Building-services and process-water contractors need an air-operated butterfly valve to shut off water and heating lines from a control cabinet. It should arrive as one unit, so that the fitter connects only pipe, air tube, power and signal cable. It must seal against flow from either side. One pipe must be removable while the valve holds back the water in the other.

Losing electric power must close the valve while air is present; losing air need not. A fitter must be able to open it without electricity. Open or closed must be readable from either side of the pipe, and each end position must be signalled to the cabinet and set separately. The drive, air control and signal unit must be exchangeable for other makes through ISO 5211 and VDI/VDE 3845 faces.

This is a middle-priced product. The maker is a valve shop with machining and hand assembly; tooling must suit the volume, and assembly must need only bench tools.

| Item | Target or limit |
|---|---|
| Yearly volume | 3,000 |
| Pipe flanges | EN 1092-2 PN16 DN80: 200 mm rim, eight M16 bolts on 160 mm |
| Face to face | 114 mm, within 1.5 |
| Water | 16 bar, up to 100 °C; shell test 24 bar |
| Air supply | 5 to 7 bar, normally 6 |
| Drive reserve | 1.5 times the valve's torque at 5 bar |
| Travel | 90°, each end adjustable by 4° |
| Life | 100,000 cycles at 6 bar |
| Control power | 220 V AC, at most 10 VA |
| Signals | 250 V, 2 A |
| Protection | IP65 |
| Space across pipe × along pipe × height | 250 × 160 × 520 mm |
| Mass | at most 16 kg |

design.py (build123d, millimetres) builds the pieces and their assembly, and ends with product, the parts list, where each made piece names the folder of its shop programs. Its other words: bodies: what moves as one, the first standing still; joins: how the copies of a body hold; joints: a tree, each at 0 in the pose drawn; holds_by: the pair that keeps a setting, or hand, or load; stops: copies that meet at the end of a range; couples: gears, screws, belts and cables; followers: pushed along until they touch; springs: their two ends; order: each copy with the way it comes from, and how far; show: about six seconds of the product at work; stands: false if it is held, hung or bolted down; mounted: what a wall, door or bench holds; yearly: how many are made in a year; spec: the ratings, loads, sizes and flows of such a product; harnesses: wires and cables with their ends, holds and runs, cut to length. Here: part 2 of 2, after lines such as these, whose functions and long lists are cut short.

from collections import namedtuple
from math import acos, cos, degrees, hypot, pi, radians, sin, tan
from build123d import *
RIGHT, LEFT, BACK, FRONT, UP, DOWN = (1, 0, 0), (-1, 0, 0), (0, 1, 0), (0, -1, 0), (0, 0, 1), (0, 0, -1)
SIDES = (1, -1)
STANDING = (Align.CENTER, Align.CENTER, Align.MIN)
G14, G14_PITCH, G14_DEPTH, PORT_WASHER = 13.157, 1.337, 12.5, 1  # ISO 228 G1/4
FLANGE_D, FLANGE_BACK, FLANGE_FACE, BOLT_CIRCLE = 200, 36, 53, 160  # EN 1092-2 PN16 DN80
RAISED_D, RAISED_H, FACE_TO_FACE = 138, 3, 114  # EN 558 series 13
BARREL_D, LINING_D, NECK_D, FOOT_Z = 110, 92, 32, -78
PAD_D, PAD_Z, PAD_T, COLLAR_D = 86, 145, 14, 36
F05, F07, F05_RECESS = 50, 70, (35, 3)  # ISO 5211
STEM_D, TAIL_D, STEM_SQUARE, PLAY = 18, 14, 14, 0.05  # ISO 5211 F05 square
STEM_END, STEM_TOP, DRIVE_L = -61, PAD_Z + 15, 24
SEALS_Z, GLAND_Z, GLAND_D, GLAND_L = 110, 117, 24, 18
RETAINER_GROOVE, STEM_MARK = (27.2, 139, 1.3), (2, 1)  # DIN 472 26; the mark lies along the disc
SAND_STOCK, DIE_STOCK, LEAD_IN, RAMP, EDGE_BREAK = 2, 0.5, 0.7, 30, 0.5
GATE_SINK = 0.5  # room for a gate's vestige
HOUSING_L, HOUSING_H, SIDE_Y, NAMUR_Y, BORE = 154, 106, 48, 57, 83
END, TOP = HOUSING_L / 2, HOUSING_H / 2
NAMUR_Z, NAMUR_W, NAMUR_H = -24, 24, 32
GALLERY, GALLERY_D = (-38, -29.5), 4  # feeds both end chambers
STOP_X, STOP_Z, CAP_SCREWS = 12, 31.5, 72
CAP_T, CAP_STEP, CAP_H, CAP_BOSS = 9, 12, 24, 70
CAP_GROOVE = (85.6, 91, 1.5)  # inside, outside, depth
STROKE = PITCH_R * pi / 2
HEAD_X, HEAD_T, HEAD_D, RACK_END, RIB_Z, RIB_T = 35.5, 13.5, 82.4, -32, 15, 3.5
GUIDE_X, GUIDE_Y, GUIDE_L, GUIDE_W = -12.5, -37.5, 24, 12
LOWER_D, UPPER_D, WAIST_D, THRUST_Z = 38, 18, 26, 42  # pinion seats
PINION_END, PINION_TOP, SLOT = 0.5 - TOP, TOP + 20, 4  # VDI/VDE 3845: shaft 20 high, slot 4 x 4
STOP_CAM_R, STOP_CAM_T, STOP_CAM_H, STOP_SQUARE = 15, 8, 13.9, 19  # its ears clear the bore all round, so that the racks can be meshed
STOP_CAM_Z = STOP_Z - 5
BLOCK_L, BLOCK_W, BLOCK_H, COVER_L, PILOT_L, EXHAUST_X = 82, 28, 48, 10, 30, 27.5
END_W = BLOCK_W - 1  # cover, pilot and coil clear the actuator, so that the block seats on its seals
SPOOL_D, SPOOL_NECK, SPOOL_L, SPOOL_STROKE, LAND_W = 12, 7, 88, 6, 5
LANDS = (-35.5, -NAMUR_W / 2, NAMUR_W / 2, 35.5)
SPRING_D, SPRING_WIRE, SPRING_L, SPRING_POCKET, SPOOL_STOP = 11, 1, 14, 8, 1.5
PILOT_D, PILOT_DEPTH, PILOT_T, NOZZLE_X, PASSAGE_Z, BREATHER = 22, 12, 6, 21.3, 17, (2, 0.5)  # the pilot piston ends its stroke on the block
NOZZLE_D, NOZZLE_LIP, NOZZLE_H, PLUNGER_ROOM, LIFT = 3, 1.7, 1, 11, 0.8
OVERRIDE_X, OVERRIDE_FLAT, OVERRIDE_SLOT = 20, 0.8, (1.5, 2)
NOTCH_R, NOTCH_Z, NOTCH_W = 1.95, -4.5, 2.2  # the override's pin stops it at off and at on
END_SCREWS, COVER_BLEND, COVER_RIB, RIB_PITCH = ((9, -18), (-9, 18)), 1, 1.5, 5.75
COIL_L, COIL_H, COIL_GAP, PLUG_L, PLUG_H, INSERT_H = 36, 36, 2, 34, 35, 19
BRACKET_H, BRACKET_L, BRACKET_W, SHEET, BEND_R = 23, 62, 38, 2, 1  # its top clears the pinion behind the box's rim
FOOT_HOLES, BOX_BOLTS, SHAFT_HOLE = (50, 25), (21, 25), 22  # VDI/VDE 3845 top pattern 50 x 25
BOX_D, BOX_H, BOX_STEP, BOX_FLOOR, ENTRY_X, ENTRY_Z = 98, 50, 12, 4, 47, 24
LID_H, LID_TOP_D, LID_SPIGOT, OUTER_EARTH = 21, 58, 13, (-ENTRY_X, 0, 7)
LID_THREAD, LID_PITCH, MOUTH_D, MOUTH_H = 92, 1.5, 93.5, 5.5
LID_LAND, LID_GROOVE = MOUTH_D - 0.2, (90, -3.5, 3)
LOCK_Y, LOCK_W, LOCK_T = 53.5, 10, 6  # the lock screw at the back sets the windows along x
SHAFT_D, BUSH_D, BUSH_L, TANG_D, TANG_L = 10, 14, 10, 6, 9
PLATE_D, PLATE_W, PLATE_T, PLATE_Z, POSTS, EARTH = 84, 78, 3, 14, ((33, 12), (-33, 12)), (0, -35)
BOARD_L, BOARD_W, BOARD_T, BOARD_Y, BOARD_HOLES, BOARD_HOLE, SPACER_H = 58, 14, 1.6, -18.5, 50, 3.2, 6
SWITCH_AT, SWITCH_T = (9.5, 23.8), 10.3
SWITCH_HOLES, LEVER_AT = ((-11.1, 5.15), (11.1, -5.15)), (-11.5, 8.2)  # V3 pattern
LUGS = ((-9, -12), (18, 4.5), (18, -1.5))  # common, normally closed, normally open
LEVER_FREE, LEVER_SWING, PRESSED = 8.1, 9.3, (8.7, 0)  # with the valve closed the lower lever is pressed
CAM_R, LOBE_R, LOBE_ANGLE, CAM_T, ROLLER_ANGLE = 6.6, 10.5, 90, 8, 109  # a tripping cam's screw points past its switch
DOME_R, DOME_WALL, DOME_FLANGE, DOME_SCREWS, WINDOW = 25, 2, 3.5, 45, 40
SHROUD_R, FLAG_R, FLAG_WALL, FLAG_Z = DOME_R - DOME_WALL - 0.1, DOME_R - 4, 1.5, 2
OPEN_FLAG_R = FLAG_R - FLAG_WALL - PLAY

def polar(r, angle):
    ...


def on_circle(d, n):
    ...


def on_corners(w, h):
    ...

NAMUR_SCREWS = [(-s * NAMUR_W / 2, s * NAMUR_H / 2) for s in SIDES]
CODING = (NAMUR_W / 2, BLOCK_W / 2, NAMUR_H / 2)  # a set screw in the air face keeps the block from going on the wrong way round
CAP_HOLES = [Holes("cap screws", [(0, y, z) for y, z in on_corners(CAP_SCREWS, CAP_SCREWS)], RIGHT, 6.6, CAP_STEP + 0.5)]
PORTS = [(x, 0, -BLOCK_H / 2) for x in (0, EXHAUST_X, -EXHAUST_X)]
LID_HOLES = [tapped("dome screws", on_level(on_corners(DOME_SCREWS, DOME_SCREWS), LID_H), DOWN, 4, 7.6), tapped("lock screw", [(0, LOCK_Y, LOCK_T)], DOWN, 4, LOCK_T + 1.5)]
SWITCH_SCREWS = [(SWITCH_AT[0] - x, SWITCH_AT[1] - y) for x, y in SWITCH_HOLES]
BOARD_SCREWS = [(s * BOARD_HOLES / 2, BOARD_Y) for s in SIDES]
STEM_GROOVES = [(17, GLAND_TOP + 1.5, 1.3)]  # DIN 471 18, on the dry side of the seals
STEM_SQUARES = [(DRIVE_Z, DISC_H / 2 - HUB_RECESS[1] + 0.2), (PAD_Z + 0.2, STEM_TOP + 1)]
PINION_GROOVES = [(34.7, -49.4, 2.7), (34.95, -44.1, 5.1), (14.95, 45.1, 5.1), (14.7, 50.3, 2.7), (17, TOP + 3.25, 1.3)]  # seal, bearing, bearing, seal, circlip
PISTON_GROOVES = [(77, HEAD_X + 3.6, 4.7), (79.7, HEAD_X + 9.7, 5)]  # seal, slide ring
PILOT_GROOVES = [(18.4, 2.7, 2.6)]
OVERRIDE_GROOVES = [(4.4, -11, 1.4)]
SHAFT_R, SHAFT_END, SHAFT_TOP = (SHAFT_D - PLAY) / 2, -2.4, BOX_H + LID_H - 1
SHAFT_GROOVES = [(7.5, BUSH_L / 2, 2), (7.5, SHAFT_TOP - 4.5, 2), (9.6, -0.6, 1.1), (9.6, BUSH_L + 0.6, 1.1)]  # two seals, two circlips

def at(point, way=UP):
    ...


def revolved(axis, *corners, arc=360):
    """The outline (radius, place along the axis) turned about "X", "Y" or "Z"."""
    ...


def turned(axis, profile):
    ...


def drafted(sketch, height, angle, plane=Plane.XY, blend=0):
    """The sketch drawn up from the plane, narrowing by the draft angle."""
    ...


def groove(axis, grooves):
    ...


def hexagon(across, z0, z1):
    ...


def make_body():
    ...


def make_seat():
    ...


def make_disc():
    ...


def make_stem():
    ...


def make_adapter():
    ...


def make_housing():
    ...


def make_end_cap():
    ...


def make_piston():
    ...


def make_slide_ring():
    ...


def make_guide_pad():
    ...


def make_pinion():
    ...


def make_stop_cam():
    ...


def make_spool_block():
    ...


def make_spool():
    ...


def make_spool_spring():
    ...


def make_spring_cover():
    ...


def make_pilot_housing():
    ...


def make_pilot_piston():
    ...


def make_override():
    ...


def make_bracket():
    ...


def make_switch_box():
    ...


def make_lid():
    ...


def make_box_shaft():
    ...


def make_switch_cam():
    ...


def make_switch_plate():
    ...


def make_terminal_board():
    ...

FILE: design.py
def half_ball(r):
    with BuildPart() as ball:
        Sphere(r, arc_size1=0, align=STANDING)
    return ball.part


def windows(angle, gap=0):
    """Two sectors about the x axis."""
    with BuildSketch() as sectors:
        with PolarLocations(gap, 2):
            Polygon(polar(7, -angle), polar(2 * DOME_R, -angle), polar(2 * DOME_R, angle), polar(7, angle), align=None)
    return drafted(sectors.sketch, DOME_R, -1)


def make_indicator():
    """A red arch: it fills the shroud's windows when the valve is closed."""
    foot = Plane.XY.offset(SHAFT_TOP - BOX_H - LID_H)
    with BuildSketch() as socket:
        RectangleRounded(SLOT + 0.2, TANG_D + 0.3, 0.6)
    with BuildPart() as flag:
        add(half_ball(FLAG_R))
        add(half_ball(FLAG_R - FLAG_WALL), mode=Mode.SUBTRACT)
        add(windows(45), rotation=(0, 0, 90), mode=Mode.SUBTRACT)
        split(bisect_by=Plane.XY.offset(FLAG_Z))
        with Locations(foot):  # the post stands in the lid's bush, which centres it when the lid is off
            Cone(SHAFT_D / 2 - 0.3, SHAFT_D / 2, FLAG_R, align=STANDING)
        add(drafted(socket.sketch, FLAG_R - 1, 0.5, foot), mode=Mode.SUBTRACT)
        chamfer(flag.faces().sort_by(Axis.Z)[0].inner_wires()[0].edges(), LEAD_IN)
    return flag.part


def make_open_flag():
    with BuildPart() as flag:  # a cup under the arch fills the windows when the valve is open
        add(half_ball(OPEN_FLAG_R))
        add(half_ball(OPEN_FLAG_R - FLAG_WALL), mode=Mode.SUBTRACT)
        split(bisect_by=Plane.XY.offset(FLAG_Z))
        Hole(SHAFT_D / 2 + 0.1)
    return flag.part


def make_shroud():
    flat = Plane.XZ.offset(GATE_SINK - SHROUD_R)  # at the back of the foot, keeps the gate off the dome
    with BuildPart() as room:
        add(half_ball(SHROUD_R - 1.2))
        split(bisect_by=flat.offset(1))
    with BuildPart() as shroud:
        add(half_ball(SHROUD_R))
        split(bisect_by=flat)
        add(room.part, mode=Mode.SUBTRACT)
        add(windows(WINDOW), mode=Mode.SUBTRACT)
    return shroud.part


def make_dome():
    r = DOME_R - DOME_WALL
    with BuildPart() as room:  # the shroud lies keyed in a recess
        add(half_ball(r))
        add(windows(WINDOW, 0.2), mode=Mode.SUBTRACT)
        add(half_ball(r - 0.7))
    with BuildPart() as dome:
        with BuildSketch() as flange:
            Circle(LID_TOP_D / 2 - 0.5)
            for angle in (45, 135):
                SlotCenterToCenter(hypot(DOME_SCREWS, DOME_SCREWS), 10.5, rotation=angle)
        extrude(amount=DOME_FLANGE, taper=2)
        add(half_ball(DOME_R))
        add(room.part, mode=Mode.SUBTRACT)
        add(make_ring(48.6, 52.8, 1.15), mode=Mode.SUBTRACT)  # O-ring groove
        with Locations(*on_corners(DOME_SCREWS, DOME_SCREWS)):
            Cone(2.3, 2.2, DOME_FLANGE, align=STANDING, mode=Mode.SUBTRACT)
    return dome.part


# ---------------------------------------------------------------- bought parts

def make_ring(bore, outside, length):
    with BuildPart() as ring:
        Cylinder(outside / 2, length, align=STANDING)
        Cylinder(bore / 2, length, align=STANDING, mode=Mode.SUBTRACT)
    return ring.part


def make_split_ring(bore, outside, width):
    with BuildPart() as ring:
        with BuildSketch():
            Circle(outside / 2)
            Circle(bore / 2, mode=Mode.SUBTRACT)
            with Locations((0, outside / 2)):
                Rectangle(1.5, outside, mode=Mode.SUBTRACT)
        extrude(amount=width / 2, both=True)
    return ring.part


def make_circlip(groove_d, width, thickness):
    with BuildPart() as clip:
        with BuildSketch():
            with Locations((0, -0.2 * width)):
                Circle(groove_d / 2 + 0.8 * width)
            with Locations(*[(s * width, groove_d / 2 + 0.55 * width) for s in SIDES]):
                Circle(0.8 * width)
                Circle(0.35 * width, mode=Mode.SUBTRACT)
            Circle(groove_d / 2, mode=Mode.SUBTRACT)
            with Locations((0, groove_d / 2)):
                Rectangle(0.7 * width, groove_d, mode=Mode.SUBTRACT)
        extrude(amount=thickness / 2, both=True)
    return clip.part


def make_bore_circlip(groove_d, width, thickness):
    with BuildPart() as clip:
        with BuildSketch():
            Circle(groove_d / 2)
            with Locations((0, 0.2 * width)):
                Circle(groove_d / 2 - 0.8 * width, mode=Mode.SUBTRACT)
            with Locations((0, groove_d / 2)):
                Rectangle(3.4 * width, groove_d, mode=Mode.SUBTRACT)
            with Locations(*[polar(groove_d / 2 - 0.85 * width, 90 + s * 25) for s in SIDES]):
                Circle(0.65 * width)
                Circle(0.35 * width, mode=Mode.SUBTRACT)
        extrude(amount=thickness / 2, both=True)
    return clip.part


def make_o_ring(bore, cord):
    with BuildPart() as ring:
        Torus((bore + cord) / 2, cord / 2)
    return ring.part


def key_socket(across, top, depth):
    with BuildPart() as key:
        with BuildSketch(Plane.XY.offset(top)):
            RegularPolygon(across / 2, 6, major_radius=False)
        extrude(amount=-depth)
    add(key.part, mode=Mode.SUBTRACT)


def shank(d, length):
    return [(0.4 * d, -length), (d / 2, 0.1 * d - length), (d / 2, 0)]


def make_cap_screw(d, length):
    head, key = {3: (5.5, 2.5), 4: (7, 3), 5: (8.5, 4), 6: (10, 5)}[d]
    with BuildPart() as screw:
        add(turned("Z", shank(d, length) + [(head / 2, 0), (head / 2, d, 0.1 * d)]))
        key_socket(key, d, 0.55 * d)
    return screw.part


def make_button_screw():
    with BuildPart() as screw:
        add(turned("Z", shank(5, 10) + [(4.75, 0), (4.75, 1.6, 2), (2.2, 2.75)]))
        key_socket(3, 2.75, 2)
    return screw.part


def make_pan_screw(d, length):
    head, high = {3: (5.6, 2.4), 4: (8, 3.1)}[d]
    with BuildPart() as screw:
        add(turned("Z", shank(d, length) + [(head / 2, 0), (head / 2, high, 0.6 * high)]))
        with Locations((0, 0, high)):
            for angle in (0, 90):
                Box(d, 0.2 * d, high, rotation=(0, 0, angle), mode=Mode.SUBTRACT)
    return screw.part


def make_set_screw(d, length):
    with BuildPart() as screw:
        add(turned("Z", shank(d, length)))
        key_socket(d / 2, 0, 2)
    return screw.part


def make_hex_bolt(d, length):
    across, high = {5: (8, 3.5), 6: (10, 4), 8: (13, 5.3)}[d]
    with BuildPart() as bolt:
        add(turned("Z", shank(d, length)))
        add(hexagon(across, 0, high))
    return bolt.part


def make_lock_nut():
    with BuildPart() as nut:
        add(hexagon(13, 0, 6.8))
        Hole(4)
    return nut.part


def make_foot_plug():
    with BuildPart() as plug:
        add(turned("Z", shank(18, 12) + [(11.5, 0), (11.5, 4, 0.5)]))
        key_socket(8, 4, 7.5)
    return plug.part


def make_gallery_plug():
    return turned("Z", [(2, -3), (2.3, -2.5), (2.3, 0)])


def make_inlet_fitting():
    with BuildPart() as fitting:
        add(turned("Z", shank(G14, 8) + [(6, 0), (6, 7), (9.5, 7, 1), (9.5, 20, 2)]))
        add(hexagon(15, 0, 5))
        with Locations((0, 0, 14)), PolarLocations(9.7, 24):  # knurled union nut
            Cylinder(0.6, 14, mode=Mode.SUBTRACT)
        with Locations((0, 0, 20)):
            CounterBoreHole(3.25, 5.05, 8)
    return fitting.part


def make_silencer():
    with BuildPart() as silencer:
        add(turned("Z", shank(G14, 7) + [(7.2, 0), (7.2, 8, 2)]))
        add(hexagon(16, 0, 5.5))
        Cylinder(4, 14, mode=Mode.SUBTRACT)
        with PolarLocations(2.6, 6):  # the pores of the sintered disc
            Hole(0.9)
    return silencer.part


def make_core_tube():
    end = COIL_GAP + COIL_L
    with BuildPart() as tube:
        add(turned("X", [(6, -5.5), (6, 0), (10, 0), (10, COIL_GAP), (5, COIL_GAP), (5, end - 1), (4, end - 1), (4, end + 10)]))
        add(turned("X", [(4.1, -5.5), (4.1, 14.3), (0.75, 14.3), (0.75, end + 10)]), mode=Mode.SUBTRACT)
    return tube.part


def make_plunger():
    return turned("X", [(4, 0), (4, 22.2)])


def coil_blades():
    """EN 175301-803 form A: two poles 18 apart, and earth."""
    with BuildPart() as blades:
        with BuildSketch():
            with Locations(*[Rot(0, 0, a) * Pos(9, 0) for a in (0, 90, 180)]):
                Rectangle(0.8, 6.3)
        extrude(amount=-10)
    return blades.part


def make_coil():
    with BuildPart() as coil:
        Box(COIL_L, END_W, COIL_H, align=STANDING)
        fillet(coil.edges(), 1.2)
        with Locations((0, 0, BLOCK_H / 2)):
            Cylinder(5.05, COIL_L, rotation=(0, 90, 0), mode=Mode.SUBTRACT)
        Cylinder(1.5, 8, align=STANDING, mode=Mode.SUBTRACT)
        add(coil_blades())
    return coil.part


def make_coil_nut():
    with BuildPart() as nut:
        add(turned("Z", [(12.5, 0), (12.5, 2), (10, 2), (10, 3.5), (12.3, 3.5), (12.3, 6.5), (10.8, 7), (10.8, 8), (12.3, 8.5), (12.3, 11.5, 1)]))
        with Locations((0, 0, 3)), PolarLocations(12.6, 14):
            Cylinder(1.4, 10, align=STANDING, mode=Mode.SUBTRACT)
        Hole(4)
    return nut.part


def make_plug_shell():
    with BuildPart() as shell:
        with Locations((0, 0, -PLUG_H)):
            Box(PLUG_L, END_W, PLUG_H - 1, align=STANDING)
        fillet(shell.edges().filter_by(Axis.Z), 2)
        with Locations((0, 0, 1.5 - PLUG_H)):
            Box(PLUG_L - 3, END_W - 3, PLUG_H, align=STANDING, mode=Mode.SUBTRACT)
        with Locations(at((0, 0, -PLUG_H), DOWN)):
            Cylinder(4.5, PLUG_H - INSERT_H, align=(Align.CENTER, Align.CENTER, Align.MAX))
            CounterBoreHole(1.7, 3.2, 5)
        with Locations(at((-PLUG_L / 2, 0, 11 - PLUG_H), LEFT)):
            Cylinder(4, 4, mode=Mode.SUBTRACT)
    return shell.part


def make_plug_insert():
    with BuildPart() as insert:
        with BuildSketch():  # gasket
            RectangleRounded(PLUG_L, END_W, 2)
        extrude(amount=-1)
        with BuildSketch():
            Rectangle(PLUG_L - 3, END_W - 3)
        extrude(amount=-INSERT_H)
        with Locations((-6, -9, -INSERT_H)):  # lamp
            add(turned("Z", [(1.5, -6, 1.2), (1.5, 0)]))
        add(coil_blades(), mode=Mode.SUBTRACT)
        Hole(1.7)
    return insert.part


def make_plug_gland():
    with BuildPart() as gland:
        add(turned("Z", [(10.5, 0), (10.5, 16, 1), (8, 16), (8, 18)]))
        groove("Z", [(20, z, 0.8) for z in range(4, 15, 2)])
        add(hexagon(18, 18, 24))
        Hole(4)
    return gland.part


def make_cable_gland():
    with BuildPart() as gland:
        add(turned("Z", shank(16, 7) + [(9.5, 0), (9.5, 1), (8, 1), (8, 8), (9.3, 8), (9.3, 23, 4)]))
        add(hexagon(19, 1, 5.5))
        add(hexagon(19, 7.5, 17.5))
        Hole(4.5)
    return gland.part


def make_blanking_plug():
    with BuildPart() as plug:
        add(turned("Z", shank(16, 7) + [(11.5, 0), (11.5, 5, 2.5)]))
        key_socket(8, 5, 4)
    return plug.part


def make_switch():
    with BuildPart() as switch:
        with BuildSketch():
            RectangleRounded(27.8, 15.9, 1)
            with Locations(*SWITCH_HOLES):
                Circle(1.55, mode=Mode.SUBTRACT)
        extrude(amount=SWITCH_T)
        with Locations((*LEVER_AT, 1.2), (*LEVER_AT, SWITCH_T - 1.2)):
            Box(3, 2, 2.4)
        with Locations((*LEVER_AT, SWITCH_T / 2)):
            Cylinder(0.8, SWITCH_T - 2, mode=Mode.SUBTRACT)
        with Locations(*[(x, y + 2, SWITCH_T / 2) for x, y in LUGS[:1]]):
            Box(0.5, 5, 4.8)
        with Locations(*[(x - 2, y, SWITCH_T / 2) for x, y in LUGS[1:]]):
            Box(5, 0.5, 4.8)
    return switch.part


def make_switch_lever():
    with BuildPart() as lever:
        Cylinder(0.7, SWITCH_T - 2.2)
        with Locations((12.5, 0.65)):
            Box(25, 0.5, 4.4)
        with Locations((25, 2.1)):
            Box(3, 3.4, 4.4)
        with Locations((25, 3.6)):
            Cylinder(2.4, 3.2)
    return lever.part


def make_warning_label():
    low, high = [(BOX_D / 2 - 0.6 * (BOX_H + DIE_STOCK - z) / (BOX_H + DIE_STOCK - BOX_STEP), z) for z in (14, 38)]
    return revolved("Z", low, (low[0] + 0.2, low[1]), (high[0] + 0.2, high[1]), high, arc=84)


def make_rating_label():
    low, high = [(r, LID_H - (r - LID_TOP_D / 2) * (LID_H - 7) / ((BOX_D - LID_TOP_D) / 2 - 0.3)) for r in (46, 32)]
    with BuildPart() as label:
        add(revolved("Z", low, (low[0], low[1] + 0.3), (high[0], high[1] + 0.3), high, arc=130), rotation=(0, 0, -155))
        with Locations(*LID_HOLES[0].places):
            Hole(6)
    return label.part


# ---------------------------------------------------------------- assembly

VALVE = Pos(0, 0, FLANGE_D / 2)
ACTUATOR = VALVE * Pos(0, 0, PAD_Z + TOP)
ENDS = (ACTUATOR, ACTUATOR * Rot(0, 0, 180))
BLOCK = ACTUATOR * Pos(0, -NAMUR_Y - BLOCK_W / 2, NAMUR_Z)
SPOOL = BLOCK * Pos(SPOOL_STROKE / 2, 0, 0)
SPRING = BLOCK * at((-BLOCK_L / 2 - SPRING_POCKET, 0, 0), RIGHT)
PILOT = BLOCK * Pos(BLOCK_L / 2, 0, 0)
OVERRIDE = PILOT * Pos(OVERRIDE_X, 0, BLOCK_H / 2)
COIL = PILOT * Pos(PILOT_L + COIL_GAP + COIL_L / 2, 0, -BLOCK_H / 2)
STOPS = [ACTUATOR * at((s * STOP_X, -SIDE_Y, STOP_Z), FRONT) for s in SIDES]
BOX = ACTUATOR * Pos(0, 0, TOP + BRACKET_H)
PLATE = BOX * Pos(0, 0, PLATE_Z + PLATE_T)
SWITCHES = [PLATE * Pos(*SWITCH_AT, k * SWITCH_T) * Rot(0, 0, 180) for k in (0, 1)]
CAMS = [PLATE * Pos(0, 0, (k + 0.5) * SWITCH_T - CAM_T / 2) * Rot(0, 0, ROLLER_ANGLE + a) for k, a in enumerate((LOBE_ANGLE, -LOBE_ANGLE - 90))]
BOARD = PLATE * Pos(0, BOARD_Y, SPACER_H)
EARTHS = (BOX * Pos(*EARTH, PLATE_Z), BOX * at(OUTER_EARTH, LEFT))
LID = BOX * Pos(0, 0, BOX_H)
DOME = LID * Pos(0, 0, LID_H)

if __name__ == "__main__":
    piston, end_cap, switch_cam = make_piston(), make_end_cap(), make_switch_cam()
    assembly = Compound(children=[
        VALVE * make_body(),  # Body-1
        VALVE * make_seat(),  # Seat-1
        VALVE * make_disc(),  # Disc-1
        VALVE * make_stem(),  # Stem-1
        VALVE * Pos(0, 0, STEM_END - 1) * make_ring(TAIL_D, TAIL_D + 2, 15),  # Foot bush-1
        VALVE * Pos(0, 0, LINING_D / 2 + 1) * make_ring(STEM_D, STEM_D + 2, 20),  # Neck bush-1
        VALVE * Pos(0, 0, GLAND_Z) * make_ring(STEM_D, GLAND_D, GLAND_L),  # Gland bush-1
        *[VALVE * Pos(0, 0, SEALS_Z + z) * make_o_ring(17, 3) for z in (1.6, 4.8)],  # Stem O-ring
        VALVE * at((0, 0, FOOT_Z), DOWN) * make_ring(18.2, 22, 1.5),  # Sealing ring-1
        VALVE * at((0, 0, FOOT_Z - 1.5), DOWN) * make_foot_plug(),  # Foot plug-1
        VALVE * Pos(0, 0, STEM_GROOVES[0][1]) * make_circlip(17, 2.4, 1.2),  # Stem circlip-1
        VALVE * Pos(0, 0, STEM_GROOVES[0][1] + 0.6) * make_ring(STEM_D, 25, 1),  # Stem washer-1
        VALVE * Pos(0, 0, RETAINER_GROOVE[1]) * make_bore_circlip(RETAINER_GROOVE[0], 2.8, 1.2),  # Neck circlip-1
        VALVE * Pos(0, 0, STEM_SQUARES[1][0]) * make_adapter(),  # Adapter-1
        *[VALVE * at((x, y, PAD_Z - PAD_T), DOWN) * make_ring(6.1, 11.8, 1.6) for x, y in on_circle(F05, 4)],  # Spring washer
        *[VALVE * at((x, y, PAD_Z - PAD_T - 1.6), DOWN) * make_hex_bolt(6, 25) for x, y in on_circle(F05, 4)],  # Mounting bolt

        ACTUATOR * make_housing(),  # Housing-1
        ACTUATOR * make_pinion(),  # Pinion-1
        ACTUATOR * Pos(0, 0, PINION_GROOVES[0][1]) * make_o_ring(34.5, 2),  # Lower pinion O-ring-1
        ACTUATOR * Pos(0, 0, PINION_GROOVES[1][1]) * make_split_ring(PINION_GROOVES[1][0], LOWER_D - 0.1, 5),  # Lower guide ring-1
        ACTUATOR * Pos(0, 0, PINION_GROOVES[2][1]) * make_split_ring(PINION_GROOVES[2][0], UPPER_D - 0.1, 5),  # Upper guide ring-1
        ACTUATOR * Pos(0, 0, PINION_GROOVES[3][1]) * make_o_ring(14.5, 2),  # Upper pinion O-ring-1
        ACTUATOR * Pos(0, 0, STOP_CAM_Z) * make_stop_cam(),  # Stop cam-1
        *[ACTUATOR * Pos(0, 0, z) * make_ring(UPPER_D, 28, 1.5) for z in (STOP_CAM_Z + STOP_CAM_H, TOP + 0.05)],  # Thrust washer
        ACTUATOR * Pos(0, 0, TOP + 1.6) * make_ring(UPPER_D, 25, 1),  # Shim washer-1
        ACTUATOR * Pos(0, 0, PINION_GROOVES[4][1]) * make_circlip(17, 2.4, 1.2),  # Pinion circlip-1
        *[end * piston for end in ENDS],  # Piston
        *[end * at((PISTON_GROOVES[0][1], 0, 0), RIGHT) * make_o_ring(77, 3.5) for end in ENDS],  # Piston O-ring
        *[end * at((PISTON_GROOVES[1][1], 0, 0), RIGHT) * make_slide_ring() for end in ENDS],  # Slide ring
        *[end * Location((GUIDE_X, GUIDE_Y, 0), (90, 0, 0)) * make_guide_pad() for end in ENDS],  # Guide pad
        *[ACTUATOR * at((s * END, *GALLERY), (s, 0, 0)) * make_gallery_plug() for s in SIDES],  # Gallery plug
        *[end * Pos(END, 0, 0) * end_cap for end in ENDS],  # End cap
        *[end * at((END + CAP_GROOVE[2] / 2, 0, 0), RIGHT) * make_o_ring(86, 2) for end in ENDS],  # Cap O-ring
        *[end * at((END + CAP_STEP, y, z), RIGHT) * make_cap_screw(6, 25) for end in ENDS for _, y, z in CAP_HOLES[0].places],  # Cap screw
        *[stop * Pos(0, 0, 45 - SIDE_Y + STOP_CAM_R) * make_hex_bolt(8, 45) for stop in STOPS],  # Stop screw
        *[stop * Pos(0, 0, 1.6) * make_lock_nut() for stop in STOPS],  # Lock nut
        *[stop * make_ring(8.4, 16, 1.6) for stop in STOPS],  # Stop washer
        *[stop * Pos(0, 0, -0.8) * make_o_ring(7, 2) for stop in STOPS],  # Stop O-ring

        BLOCK * at(CODING, FRONT) * Pos(0, 0, 3) * make_set_screw(5, 10),  # Coding screw-1
        BLOCK * make_spool_block(),  # Spool block-1
        *[BLOCK * at((s * NAMUR_W / 2, BLOCK_W / 2 - 0.75, 0), BACK) * make_o_ring(16, 2) for s in SIDES],  # Port O-ring
        *[BLOCK * at((x, 5.5 - BLOCK_W / 2, z), FRONT) * make_cap_screw(5, 30) for x, z in NAMUR_SCREWS],  # Block screw
        *[BLOCK * at(port, DOWN) * make_ring(13.3, 16, PORT_WASHER) for port in PORTS],  # Port sealing washer
        BLOCK * at(PORTS[0], DOWN) * Pos(0, 0, PORT_WASHER) * make_inlet_fitting(),  # Inlet fitting-1
        *[BLOCK * at(port, DOWN) * Pos(0, 0, PORT_WASHER) * make_silencer() for port in PORTS[1:]],  # Silencer
        SPOOL * make_spool(),  # Spool-1
        *[SPOOL * at((x, 0, 0), RIGHT) * make_o_ring(8.5, 2) for x in LANDS],  # Spool O-ring
        SPRING * make_spool_spring(),  # Spool spring-1
        BLOCK * Pos(-BLOCK_L / 2, 0, 0) * make_spring_cover(),  # Spring cover-1
        BLOCK * at((-BLOCK_L / 2 - 0.575, 0, 0), LEFT) * make_o_ring(14, 1.5),  # Cover O-ring-1
        *[BLOCK * at((3.5 - BLOCK_L / 2 - COVER_L, y, z), LEFT) * make_cap_screw(3, 12) for y, z in END_SCREWS],  # Cover screw
        PILOT * make_pilot_housing(),  # Pilot housing-1
        PILOT * Pos(PILOT_DEPTH - PILOT_T, 0, 0) * make_pilot_piston(),  # Pilot piston-1
        PILOT * at((PILOT_DEPTH - PILOT_T + PILOT_GROOVES[0][1], 0, 0), RIGHT) * make_o_ring(18.5, 2),  # Pilot O-ring-1
        PILOT * at((0.575, 0, PASSAGE_Z), RIGHT) * make_o_ring(4, 1.5),  # Passage O-ring-1
        PILOT * Pos(14.5, 0, BLOCK_H / 2) * make_set_screw(3, 4),  # Passage plug-1
        *[PILOT * at((PILOT_L - 11, y, z), RIGHT) * make_cap_screw(3, 25) for y, z in END_SCREWS],  # Pilot screw
        OVERRIDE * make_override(),  # Override-1
        OVERRIDE * Pos(0, 0, OVERRIDE_GROOVES[0][1]) * make_o_ring(4.2, 1),  # Override O-ring-1
        OVERRIDE * at((3, END_W / 2 - 1, NOTCH_Z), FRONT) * make_ring(1.2, 2, 16),  # Override pin-1
        PILOT * Pos(PILOT_L, 0, 0) * make_core_tube(),  # Core tube-1
        PILOT * at((PILOT_L - 0.575, 0, 0), RIGHT) * make_o_ring(13, 1.5),  # Tube O-ring-1
        PILOT * Pos(NOZZLE_X, 0, 0) * make_plunger(),  # Plunger-1
        COIL * make_coil(),  # Coil-1
        COIL * at((COIL_L / 2, 0, BLOCK_H / 2), RIGHT) * make_coil_nut(),  # Coil nut-1
        COIL * make_plug_shell(),  # Plug shell-1
        COIL * make_plug_insert(),  # Plug insert-1
        COIL * at((-PLUG_L / 2, 0, 11 - PLUG_H), LEFT) * make_plug_gland(),  # Plug gland-1
        COIL * at((0, 0, 5 - PLUG_H), DOWN) * make_pan_screw(3, 35),  # Plug screw-1

        ACTUATOR * Pos(0, 0, TOP) * make_bracket(),  # Bracket-1
        *[ACTUATOR * Pos(x, y, TOP + SHEET) * make_ring(5.1, 9.2, 1.2) for x, y in on_corners(*FOOT_HOLES)],  # Foot washer
        *[ACTUATOR * Pos(x, y, TOP + SHEET + 1.2) * make_hex_bolt(5, 10) for x, y in on_corners(*FOOT_HOLES)],  # Foot bolt
        *[BOX * at((x, y, -SHEET), DOWN) * make_button_screw() for x, y in on_corners(*BOX_BOLTS)],  # Box screw
        BOX * make_switch_box(),  # Switch box-1
        BOX * Rot(0, 0, -132) * make_warning_label(),  # Warning label-1
        BOX * at((ENTRY_X, 0, ENTRY_Z), RIGHT) * make_cable_gland(),  # Cable gland-1
        BOX * at((-ENTRY_X, 0, ENTRY_Z), LEFT) * make_blanking_plug(),  # Blanking plug-1
        *[place * make_ring(SHAFT_D, BUSH_D, BUSH_L) for place in (BOX, DOME * Pos(0, 0, -BUSH_L))],  # Box bush
        BOX * make_box_shaft(),  # Box shaft-1
        *[BOX * Pos(0, 0, z) * make_o_ring(d, 1.5) for d, z, _ in SHAFT_GROOVES[:2]],  # Shaft O-ring
        *[BOX * Pos(0, 0, z) * make_circlip(d, 1.8, 1) for d, z, _ in SHAFT_GROOVES[2:]],  # Shaft circlip
        *[cam * switch_cam for cam in CAMS],  # Switch cam
        *[cam * at((SHAFT_R + 5, 0, CAM_T / 2), RIGHT) * make_set_screw(3, 5) for cam in CAMS],  # Cam screw
        PLATE * Pos(0, 0, -PLATE_T) * make_switch_plate(),  # Switch plate-1
        *[PLATE * Pos(x, y) * make_pan_screw(4, 8) for x, y in POSTS],  # Plate screw
        *[earth * make_ring(4.3, 9, 0.8) for earth in EARTHS],  # Earth washer
        *[earth * Pos(0, 0, 0.8) * make_ring(4.1, 7.6, 0.9) for earth in EARTHS],  # Earth lock washer
        *[earth * Pos(0, 0, 1.7) * make_pan_screw(4, 8) for earth in EARTHS],  # Earth screw
        *[switch * make_switch() for switch in SWITCHES],  # Microswitch
        *[switch * Location((*LEVER_AT, SWITCH_T / 2), (0, 0, LEVER_FREE - a)) * make_switch_lever() for switch, a in zip(SWITCHES, PRESSED)],  # Microswitch lever
        *[PLATE * Pos(x, y, 2 * SWITCH_T) * make_pan_screw(3, 25) for x, y in SWITCH_SCREWS],  # Switch screw
        *[PLATE * Pos(x, y) * make_ring(3.2, 6, SPACER_H) for x, y in BOARD_SCREWS],  # Board spacer
        BOARD * make_terminal_board(),  # Terminal board-1
        *[PLATE * Pos(x, y, SPACER_H + BOARD_T) * make_pan_screw(3, 12) for x, y in BOARD_SCREWS],  # Board screw
        LID * make_lid(),  # Lid-1
        LID * Pos(0, 0, LID_GROOVE[1]) * make_o_ring(90, 2),  # Lid O-ring-1
        LID * Pos(0, LOCK_Y, LOCK_T) * make_cap_screw(4, 10),  # Lid lock screw-1
        LID * make_rating_label(),  # Rating label-1
        DOME * make_indicator(),  # Indicator-1
        DOME * make_open_flag(),  # Open flag-1
        DOME * make_shroud(),  # Shroud-1
        DOME * make_dome(),  # Dome-1
        DOME * Pos(0, 0, 0.575) * make_o_ring(49, 1.5),  # Dome O-ring-1
        *[DOME * Pos(x, y, DOME_FLANGE) * make_pan_screw(4, 10) for x, y in on_corners(DOME_SCREWS, DOME_SCREWS)],  # Dome screw
    ])


# ---------------------------------------------------------------- product

def point(frame, x=0, y=0, z=0):
    return [round(v, 3) for v in (frame * Pos(x, y, z)).position]


def copies(name, count):
    return [f"{name}-{k + 1}" for k in range(count)]


def put(names, way, travel):
    return {"put": [names] if isinstance(names, str) else names, "from": way, "travel": travel}


def from_side(name, side, lift):
    return {"put": [name], "path": [[0, 0, lift], [120 if side > 0 else -120, 0, 0]]}


def group(name, first, *steps):
    return {"group": name, "steps": [{"put": [first]}, *steps]}


def unit(name, material, finish, **more):
    return {"bought": name, "material": material, "finish": finish, **more}


def thread(d, pitch, start, end, male=True):
    return {"male": male, "d": d, "pitch": pitch, "from": start, "to": end}


MADE = {
    "Body": ("ductile iron", "#0a45b0 paint"),
    "Seat": ("rubber EPDM", "#2c2c30 rubber"),
    "Disc": ("stainless steel 304", "#45403a"),
    "Stem": ("stainless steel 420", "stainless steel"),
    "Adapter": ("steel C45", "blackened steel"),
    "Housing": ("aluminium 6063-T6", "aluminium"),
    "Pinion": ("alloy steel 42CrMo4", "nickel"),
    "Stop cam": ("alloy steel 42CrMo4", "blackened steel"),
    "Piston": ("aluminium A380", "aluminium"),
    "Slide ring": ("acetal (POM)", "white plastic"),
    "Guide pad": ("acetal (POM)", "white plastic"),
    "End cap": ("aluminium A380", "#f02028 paint"),
    "Spool block": ("aluminium 6061-T6", "black"),
    "Spool": ("aluminium 6061-T6", "aluminium"),
    "Spool spring": ("stainless steel 304", "stainless steel"),
    "Spring cover": ("PA6-GF30", "#202022 plastic"),
    "Pilot housing": ("aluminium 6061-T6", "#2c2b30"),
    "Pilot piston": ("acetal (POM)", "white plastic"),
    "Override": ("brass C360", "nickel"),
    "Bracket": ("steel DC01", "black paint"),
    "Switch box": ("aluminium A380", "black paint"),
    "Lid": ("aluminium A380", "black paint"),
    "Box shaft": ("stainless steel 304", "stainless steel"),
    "Switch cam": ("sintered steel", "blackened steel"),
    "Switch plate": ("galvanised steel DX51D", "zinc steel"),
    "Indicator": ("ABS", "#e02030 plastic"),
    "Shroud": ("ABS", "black plastic"),
    "Dome": ("PC", "clear"),
    "Open flag": ("ABS", "#f0d020 plastic"),
    "Terminal board": ("FR4", "green"),
}
STAINLESS = {  # cam, coding and box screws carry a locking patch
    "Mounting bolt": "ISO4017 M6x25", "Cap screw": "ISO4762 M6x25", "Lock nut": "ISO4032 M8", "Stop washer": "ISO7089 M8",
    "Block screw": "ISO4762 M5x30", "Cover screw": "ISO4762 M3x12", "Pilot screw": "ISO4762 M3x25", "Passage plug": "ISO4026 M3x4", "Plug screw": "ISO7045 M3x35",
    "Foot bolt": "ISO4017 M5x10", "Box screw": "ISO7380 M5x10", "Cam screw": "ISO4026 M3x5", "Plate screw": "ISO7045 M4x8", "Earth screw": "ISO7045 M4x8",
    "Earth washer": "ISO7089 M4", "Switch screw": "ISO7045 M3x25", "Board screw": "ISO7045 M3x12", "Dome screw": "ISO7045 M4x10",
    "Coding screw": "ISO4026 M5x10", "Lid lock screw": "ISO4762 M4x10",
}
O_RINGS = {
    "Lower pinion": "34.5x2", "Upper pinion": "14.5x2", "Piston": "77x3.5", "Cap": "86x2", "Stop": "7x2", "Port": "16x2",
    "Spool": "8.5x2", "Pilot": "18.5x2",  # 60 Shore and greased, for low friction
    "Cover": "14x1.5", "Tube": "13x1.5", "Passage": "4x1.5", "Override": "4.2x1", "Shaft": "7.5x1.5", "Lid": "90x2", "Dome": "49x1.5",
}
ORIGIN = (0, 0, 0)
OPERATOR = "3/2 solenoid operator with sprung plunger and sprung rubber seals, tube 10 mm, M12x1"
PLUG = "valve plug EN 175301-803 A with lamp and gasket, 250 V"
SWITCH = "lever microswitch V3, roller lever 25 mm, solder lugs, 16 A 250 V"
PIECES = {
    **{name: {"folder": name.lower().replace(" ", "_"), "material": material, "finish": finish} for name, (material, finish) in MADE.items()},
    **{name: unit(size, "stainless steel 304", "stainless steel") for name, size in STAINLESS.items()},
    **{f"{name} O-ring": unit(f"ORING {size}", "rubber NBR", "black rubber") for name, size in O_RINGS.items()},
    "Stem O-ring": unit("ORING 17x3", "rubber EPDM", "black rubber"),
    "Stop screw": unit("ISO4017 M8x45", "stainless steel 316", "stainless steel"),  # class A4-80: each takes 11.5 kN at 8 bar
    "Foot bush": unit("wrapped composite bush 14 x 16 x 15", "bronze", "bronze"),
    "Neck bush": unit("wrapped composite bush 18 x 20 x 20", "bronze", "bronze"),
    "Gland bush": unit("sintered bronze bush 18 x 24 x 18", "sintered bronze", "bronze"),
    "Box bush": unit("sintered bronze bush 10 x 14 x 10", "sintered bronze", "bronze"),
    "Foot plug": unit("screw plug DIN908 M18x1.5, steel, hexagon socket 8", "mild steel S235", "zinc steel", threads=[thread(18, 1.5, ORIGIN, (0, 0, -12))]),
    "Sealing ring": unit("sealing washer DIN 7603 A 18 x 22 x 1.5", "copper", "copper"),
    "Port sealing washer": unit("nylon sealing washer for G1/4, 13.3 x 16 x 1", "PA6", "black plastic"),
    "Override pin": unit("slotted spring pin ISO 8752 2 x 16", "spring steel", "blackened steel"),
    "Spring washer": unit("spring lock washer M6, DIN 127 B, 6.1 x 11.8 x 1.6", "zinc steel", "zinc steel"),
    "Foot washer": unit("spring lock washer M5, DIN 127 B, 5.1 x 9.2 x 1.2", "zinc steel", "zinc steel"),
    "Earth lock washer": unit("spring lock washer M4, DIN 127 B, 4.1 x 7.6 x 0.9", "zinc steel", "zinc steel"),
    "Lower guide ring": unit("split guide ring 38 x 35 x 5", "phenolic laminate", "brown plastic", flexible=True),
    "Upper guide ring": unit("split guide ring 18 x 15 x 5", "phenolic laminate", "brown plastic", flexible=True),
    "Thrust washer": unit("polymer thrust washer 18 x 28 x 1.5", "acetal (POM)", "white plastic"),
    **{name: unit("shim ring DIN 988 18 x 25 x 1", "stainless steel 304", "stainless steel") for name in ("Shim washer", "Stem washer")},
    **{name: unit("shaft circlip DIN 471 18 x 1.2", "stainless spring steel 301", "stainless steel", flexible=True) for name in ("Pinion circlip", "Stem circlip")},
    "Neck circlip": unit("bore circlip DIN 472 26 x 1.2", "stainless spring steel 301", "stainless steel", flexible=True),
    "Shaft circlip": unit("shaft circlip DIN 471 10 x 1", "stainless spring steel 301", "stainless steel", flexible=True),
    "Gallery plug": unit("rubber sealing plug for a 4 mm hole", "rubber NBR", "black rubber"),
    "Inlet fitting": unit("push-on fitting G1/4 with union nut, 10 mm tube", "brass", "nickel", threads=[thread(G14, G14_PITCH, ORIGIN, (0, 0, -8))]),
    "Silencer": unit("flat sintered silencer G1/4", "brass", "brass", threads=[thread(G14, G14_PITCH, ORIGIN, (0, 0, -7))]),
    "Core tube": unit(OPERATOR, "stainless steel 430", "stainless steel", threads=[thread(12, 1, ORIGIN, (-5.5, 0, 0)), thread(8, 0.75, (COIL_L + 1, 0, 0), (COIL_L + 12, 0, 0))]),
    "Plunger": unit(OPERATOR, "stainless steel 430", "stainless steel"),
    "Coil": unit("solenoid coil 220 V AC 5.5 VA, form A", "PA6 over copper", "#28282c plastic", grams=110, threads=[thread(3, 0.5, ORIGIN, (0, 0, 8), False)]),
    "Coil nut": unit("ribbed coil nut M8x0.75", "PA6", "black plastic", threads=[thread(8, 0.75, ORIGIN, (0, 0, 11.5), False)]),
    "Plug shell": unit(PLUG, "PC", "clear"),
    "Plug insert": unit(PLUG, "PA6", "black plastic"),
    "Plug gland": unit(PLUG, "PA6", "white plastic"),
    "Cable gland": unit("black dome-nut gland M16x1.5 with seal, IP68", "PA6", "black plastic", threads=[thread(16, 1.5, ORIGIN, (0, 0, -7))]),
    "Blanking plug": unit("blanking plug M16 x 1.5 with seal, nylon, IP68", "PA6", "black plastic", threads=[thread(16, 1.5, ORIGIN, (0, 0, -7))]),
    "Microswitch": unit(SWITCH, "PBT", "black plastic", grams=6.1),
    "Microswitch lever": unit(SWITCH, "stainless steel 304", "stainless steel", grams=0.8),
    "Board spacer": unit("round spacer M3 x 6, bore 3.2, outside 6, nylon", "PA6", "white plastic"),
    "Warning label": unit("self-adhesive foil label 70 x 24", "PET", "#e0d040 plastic"),
    "Rating label": unit("self-adhesive metallised foil label 95 x 18", "PET", "#8a8078 plastic"),
}
PIECES["Slide ring"]["flexible"] = True
PIECES["Switch box"]["threads"] = [thread(LID_THREAD, LID_PITCH, (0, 0, BOX_H - MOUTH_H), (0, 0, BOX_H - LID_SPIGOT - 0.5), False)]
PIECES["Lid"]["threads"] = [thread(LID_THREAD, LID_PITCH, (0, 0, LID_GROOVE[1] - LID_GROOVE[2] / 2), (0, 0, -LID_SPIGOT))]

ORDER = [
    {"put": ["Body-1"]},
    {"put": ["Seat-1"], "in_place": "poured"},  # pressed and vulcanised in the body
    put("Foot bush-1", DOWN, 60), put("Sealing ring-1", DOWN, 30), put("Foot plug-1", DOWN, 40),
    put("Neck bush-1", UP, 105), put("Stem O-ring-1", UP, 40), put("Stem O-ring-2", UP, 40), put("Gland bush-1", UP, 30),
    group("stem", "Stem-1", put("Stem circlip-1", UP, 30)),
    put("Disc-1", FRONT, 80), put("@stem", UP, 215), put("Stem washer-1", UP, 30), put("Neck circlip-1", UP, 30), put("Adapter-1", UP, 20),

    group("pinion", "Pinion-1", put(["Lower pinion O-ring-1", "Lower guide ring-1"], DOWN, 15), put(["Upper pinion O-ring-1", "Upper guide ring-1"], UP, 35)),
    *[group(f"piston {k}", f"Piston-{k}", put([f"Piston O-ring-{k}", f"Slide ring-{k}"], (s, 0, 0), 20), put(f"Guide pad-{k}", (0, -s, 0), 10)) for k, s in enumerate(SIDES, 1)],
    *[group(f"stop {k}", f"Stop screw-{k}", *[put(f"{name}-{k}", BACK, 50) for name in ("Lock nut", "Stop washer", "Stop O-ring")]) for k in (1, 2)],
    group(
        "actuator", "Housing-1",
        from_side("Thrust washer-1", 1, -25), from_side("Stop cam-1", 1, -25),
        put("@pinion", DOWN, 120), put("Thrust washer-2", UP, 25), put("Shim washer-1", UP, 25), put("Pinion circlip-1", UP, 25),
        put("@piston 1", RIGHT, 115), put("@piston 2", LEFT, 115),  # both go in together and turn the pinion as they mesh
        put("@stop 1", FRONT, 40), put("@stop 2", FRONT, 40),
        *[put(names, (s, 0, 0), 30) for k, s in enumerate(SIDES, 1) for names in (f"Gallery plug-{k}", f"Cap O-ring-{k}", f"End cap-{k}", copies("Cap screw", 4 * k)[-4:])]),
    put("@actuator", UP, 30),
    *[from_side(f"{name}-{k}", x, -28) for k, (x, _) in enumerate(on_circle(F05, 4), 1) for name in ("Spring washer", "Mounting bolt")],

    group("spool", "Spool-1", put(copies("Spool O-ring", 4)[:2], LEFT, 40), put(copies("Spool O-ring", 4)[2:], RIGHT, 40)),
    group("pilot piston", "Pilot piston-1", put("Pilot O-ring-1", LEFT, 10)),
    group("override", "Override-1", put("Override O-ring-1", DOWN, 15)),
    group(
        "pilot", "Pilot housing-1", put("Passage plug-1", UP, 10), put("@override", UP, 25), put("Override pin-1", BACK, 20),
        put("Tube O-ring-1", RIGHT, 5), put(["Core tube-1", "Plunger-1"], RIGHT, 15), put("@pilot piston", LEFT, 15), put("Passage O-ring-1", LEFT, 5)),

    group(
        "solenoid valve", "Spool block-1", put("@spool", LEFT, 95), put("@pilot", RIGHT, 15), put(copies("Pilot screw", 2), RIGHT, 40),
        put("Spool spring-1", LEFT, 20), put("Cover O-ring-1", LEFT, 15), put("Spring cover-1", LEFT, 15), put(copies("Cover screw", 2), LEFT, 20),
        put("Coil-1", RIGHT, 55), put("Coil nut-1", RIGHT, 15), put(["Plug shell-1", "Plug insert-1", "Plug gland-1"], DOWN, 15), put("Plug screw-1", DOWN, 45),
        put(copies("Port sealing washer", 3), DOWN, 5), put(["Inlet fitting-1", *copies("Silencer", 2)], DOWN, 12), put(copies("Port O-ring", 2), BACK, 5)),
    put("Coding screw-1", FRONT, 15), put("@solenoid valve", FRONT, 20), put(copies("Block screw", 2), FRONT, 40),

    group(
        "box shaft", "Box shaft-1", put(["Shaft O-ring-1", "Shaft circlip-2"], DOWN, 30),
        *[step for k, cam in enumerate(CAMS, 1) for step in (put(f"Switch cam-{k}", UP, 70), put(f"Cam screw-{k}", tuple(cam.x_axis.direction), 8))],
        put("Shaft O-ring-2", UP, 20)),
    group(
        "switch plate", "Switch plate-1", *[put([f"Microswitch-{k}", f"Microswitch lever-{k}"], UP, 15) for k in (1, 2)], put(copies("Switch screw", 2), UP, 30),
        put(copies("Board spacer", 2), UP, 15), put("Terminal board-1", UP, 15), put(copies("Board screw", 2), UP, 25)),
    group("indicator", "Indicator-1", put("Open flag-1", DOWN, 25)),
    group("lid", "Lid-1", put("Box bush-2", UP, 15), put("Lid O-ring-1", DOWN, 15), put("Rating label-1", UP, 20)),
    group(
        "switch box", "Switch box-1", put("Box bush-1", DOWN, 15), put("@box shaft", UP, 70), put("Shaft circlip-1", DOWN, 15),
        put("@switch plate", UP, 75), put(copies("Plate screw", 2), UP, 45), *[put(f"Earth {name}-1", UP, 45) for name in ("washer", "lock washer", "screw")],  # a finger holds the lower lever in
        *[put(f"Earth {name}-2", LEFT, 15) for name in ("washer", "lock washer", "screw")],
        put("@lid", UP, 40), put("Lid lock screw-1", UP, 20),  # greased, screwed home, and turned back until the ears line up
        put("@indicator", UP, 15), put("Shroud-1", UP, 25), put("Dome O-ring-1", UP, 25), put("Dome-1", UP, 30), put(copies("Dome screw", 4), UP, 15),
        put("Cable gland-1", RIGHT, 12), put("Blanking plug-1", LEFT, 12), put("Warning label-1", FRONT, 20),
        put("Bracket-1", DOWN, 20), put(copies("Box screw", 4), DOWN, 25)),
    put("@switch box", UP, 15),
    *[from_side(f"{name}-{k}", x, lift) for k, (x, _) in enumerate(on_corners(*FOOT_HOLES), 1) for name, lift in (("Foot washer", 1), ("Foot bolt", 12))],
]

# Common, normally closed and normally open of each switch: terminal, colour, length, and the way there over the plate
WIRES = [
    [(1, "black", 101, [(4, 38, 5), (-20, 32, 5), (-24, 18, 13), (-18, 2, 23), (-16, -10, 23)]),
     (3, "blue", 60, [(-16, 17, 6), (-18, 9, 13), (-12, 0, 24), (-8, -10, 25)]),
     (2, "red", 66, [(-19, 23, 6), (-21, 13, 15), (-15, 1, 24), (-12, -10, 24)])],
    [(8, "black", 69, [(29, 26, 15), (28, 14, 21), (24, 0, 24), (19, -11, 22)]),
     (6, "blue", 86, [(-16, 19, 15), (-21, 19, 21), (-16, 19, 27), (6, 16, 27), (12, 4, 27), (9, -10, 25)]),
     (7, "red", 98, [(-16, 25, 15), (-21, 25, 21), (-16, 25, 27), (12, 22, 28), (18, 6, 27), (14, -10, 25)])],
]
HARNESS = {"name": "Switch wiring", "after": "Board screw-1", "ends": {}, "runs": [], "wires": []}
for k, (switch, wires) in enumerate(zip(SWITCHES, WIRES), 1):
    for contact, lug, out, (pole, colour, length, way) in zip(("C", "NC", "NO"), LUGS, ((LEFT, RIGHT)[k - 1], LEFT, LEFT), wires):
        net, terminal = f"{contact}{k}", f"X{pole}"
        HARNESS["ends"][net] = {"on": f"Microswitch-{k}", "by": "solder", "at": point(switch, *lug, SWITCH_T / 2), "out": out}
        HARNESS["ends"][terminal] = {"board": "Terminal board-1", "ref": f"J{10 + pole}", "out": UP}
        HARNESS["runs"].append({"via": [net, length, *[point(PLATE, *p) for p in way], terminal], "dressed": True})
        HARNESS["wires"].append([net, f"{net}.1", f"{terminal}.1", f"0.5 mm2 {colour}", 3])  # fused in the control cabinet

AIR = {"of": "air", "bar": 6, "in": point(BLOCK, z=-BLOCK_H / 2)}
product = {
    "name": "Pneumatic flanged butterfly valve DN80 PN16",
    "yearly": 3000,
    "pieces": PIECES,
    "stands": False,
    "mounted": ["Body-1"],
    "bodies": {
        "frame": ["Body-1"],
        "rotor": [  # its thrust washers and guide rings float
            "Pinion-1", "Disc-1", "Stem-1", "Stem circlip-1", "Stem washer-1", "Adapter-1", "Stop cam-1", "Lower pinion O-ring-1", "Upper pinion O-ring-1", "Lower guide ring-1", "Upper guide ring-1",
            *copies("Thrust washer", 2), "Shim washer-1", "Pinion circlip-1", "Box shaft-1", *copies("Shaft O-ring", 2), *copies("Shaft circlip", 2),
            *copies("Switch cam", 2), *copies("Cam screw", 2), "Indicator-1", "Open flag-1"],
        **{f"piston {k}": [f"Piston-{k}", f"Piston O-ring-{k}", f"Slide ring-{k}", f"Guide pad-{k}"] for k in (1, 2)},
        **{f"lever {k}": [f"Microswitch lever-{k}"] for k in (1, 2)},
        "spool": ["Spool-1", *copies("Spool O-ring", 4)],
        "pilot": ["Pilot piston-1", "Pilot O-ring-1"],
        "plunger": ["Plunger-1"],
        "override": ["Override-1", "Override O-ring-1"],
    },
    "joins": [
        ["Seat-1", "Body-1", "overmould"],
        *[[name, "Body-1", "press"] for name in ("Foot bush-1", "Neck bush-1", "Gland bush-1")],  # bushes and pins come oversize, and are drawn as fitted
        ["Box bush-1", "Switch box-1", "press"], ["Box bush-2", "Lid-1", "press"], ["Override pin-1", "Pilot housing-1", "press"],
        *[[name, "Housing-1", "press"] for name in copies("Gallery plug", 2)],
        ["Passage plug-1", "Pilot housing-1", "glue"],  # anaerobic thread sealant
        *[[name, "Pinion-1", "snap"] for name in ("Lower guide ring-1", "Upper guide ring-1", "Pinion circlip-1")],  # split rings spring into their grooves, without barbs
        *[[f"Slide ring-{k}", f"Piston-{k}", "snap"] for k in (1, 2)],
        *[[f"Shaft circlip-{k}", "Box shaft-1", "snap"] for k in (1, 2)],
        ["Stem circlip-1", "Stem-1", "snap"], ["Neck circlip-1", "Body-1", "snap"],
        ["Open flag-1", "Indicator-1", "glue"], ["Warning label-1", "Switch box-1", "glue"], ["Rating label-1", "Lid-1", "glue"],
    ],
    "joints": [
        # The stop screws set each end by 5 degrees either way, and stand locked at 0 and 90; air holds the open disc on its stop
        {"name": "valve", "type": "hinge", "on": "frame", "moves": "rotor", "at": point(ACTUATOR), "axis": UP, "range": [0, 90], "holds_by": ["Seat-1", "Disc-1"]},
        *[{"name": f"piston {k}", "type": "slide", "on": "frame", "moves": f"piston {k}", "at": point(end, HEAD_X), "axis": way, "range": [0, STROKE]} for k, end, way in zip((1, 2), ENDS, (RIGHT, LEFT))],
        *[{"name": f"lever {k}", "type": "hinge", "on": "frame", "moves": f"lever {k}", "at": point(switch, *LEVER_AT, SWITCH_T / 2), "axis": DOWN, "range": [-a, LEVER_SWING - a]} for k, switch, a in zip((1, 2), SWITCHES, PRESSED)],
        {"name": "pilot", "type": "slide", "on": "frame", "moves": "pilot", "at": point(PILOT), "axis": LEFT, "range": [0, SPOOL_STROKE], "holds_by": "load"},
        {"name": "spool", "type": "slide", "on": "frame", "moves": "spool", "at": point(SPOOL), "axis": LEFT, "range": [0, SPOOL_STROKE]},
        {"name": "override", "type": "hinge", "on": "frame", "moves": "override", "at": point(OVERRIDE), "axis": UP, "range": [0, 90], "holds_by": ["Override O-ring-1", "Pilot housing-1"]},
        {"name": "plunger", "type": "slide", "on": "frame", "moves": "plunger", "at": point(PILOT, NOZZLE_X), "axis": RIGHT, "range": [0, LIFT]},
    ],
    "stops": [
        {"joint": "valve", "at": 0, "between": ["Stop cam-1", "Stop screw-1"]}, {"joint": "valve", "at": 90, "between": ["Stop cam-1", "Stop screw-2"]},
        *[{"joint": "override", "at": angle, "between": ["Override-1", "Override pin-1"]} for angle in (0, 90)],
    ],
    "couples": [{"follows": f"piston {k}", "drive": "valve", "ratio": STROKE / 90, "between": [f"Piston-{k}", "Pinion-1"]} for k in (1, 2)],
    "followers": [
        *[{"joint": f"lever {k}", "between": [f"Microswitch lever-{k}", f"Switch cam-{k}"], "toward": -1} for k in (1, 2)],
        {"joint": "spool", "between": ["Spool-1", "Pilot piston-1"], "toward": -1},  # pushed back by spring and supply air
        {"joint": "plunger", "between": ["Plunger-1", "Override-1"], "toward": -1},
    ],
    "springs": [{"copy": "Spool spring-1", "from": ["frame", point(SPRING)], "to": ["spool", point(SPRING, z=SPRING_L)]}],
    "harnesses": [HARNESS],
    "order": ORDER,
    "show": [{"move": {joint: on * to}, "seconds": seconds} for on in (1, 0) for joint, to, seconds in (("override", 90, 0.7), ("pilot", SPOOL_STROKE, 0.3), ("valve", 90, 2))],
    "spec": {
        "size": [222, 143, 470], "grams": 14400, "volts": 220, "watts": 5.5, "ip": 65,
        "mates": [
            *[["Seat-1", "PN16 flange 80", point(VALVE, y=s * FACE_TO_FACE / 2), (0, s, 0)] for s in SIDES], ["Body-1", "F05 valve top"],
            ["Pinion-1", "F05 actuator", point(VALVE, z=PAD_Z), UP], ["Housing-1", "NAMUR pad"], ["Spool block-1", "NAMUR valve"],
            ["Spool block-1", "G1/4 port", point(BLOCK, *PORTS[0]), DOWN], ["Coil-1", "coil A"], ["Pinion-1", "VDI/VDE 3845 top 80 x 30", point(ACTUATOR, z=TOP), UP]],
        "work": [{"drive": "piston 1", "by": "fluid", "out": "valve", "travel": 90, "newtons": 40000, "rated": round(2 * 0.6 * pi * BORE**2 / 4)}],
        "loads": [{"in": "Body-1", "bar": 16}, {"in": "Housing-1", "bar": 8}, {"joint": "valve", "newton_metres": 40}],
        "flows": [
            {"of": "water", "bar": 16, "in": point(VALVE, y=-FLANGE_FACE), "out": point(VALVE, y=FLANGE_FACE), "open": {"valve": 90}, "shut": {"valve": 0}, "bore": 24},  # on each side of the open disc
            {**AIR, "out": point(ACTUATOR, -24, 0, -28), "open": {"pilot": SPOOL_STROKE}, "shut": {"pilot": 0}, "bore": 2},
            {**AIR, "out": point(ACTUATOR, END + CAP_T), "open": {"pilot": 0}, "shut": {"pilot": SPOOL_STROKE}, "bore": 2}],
    },
}
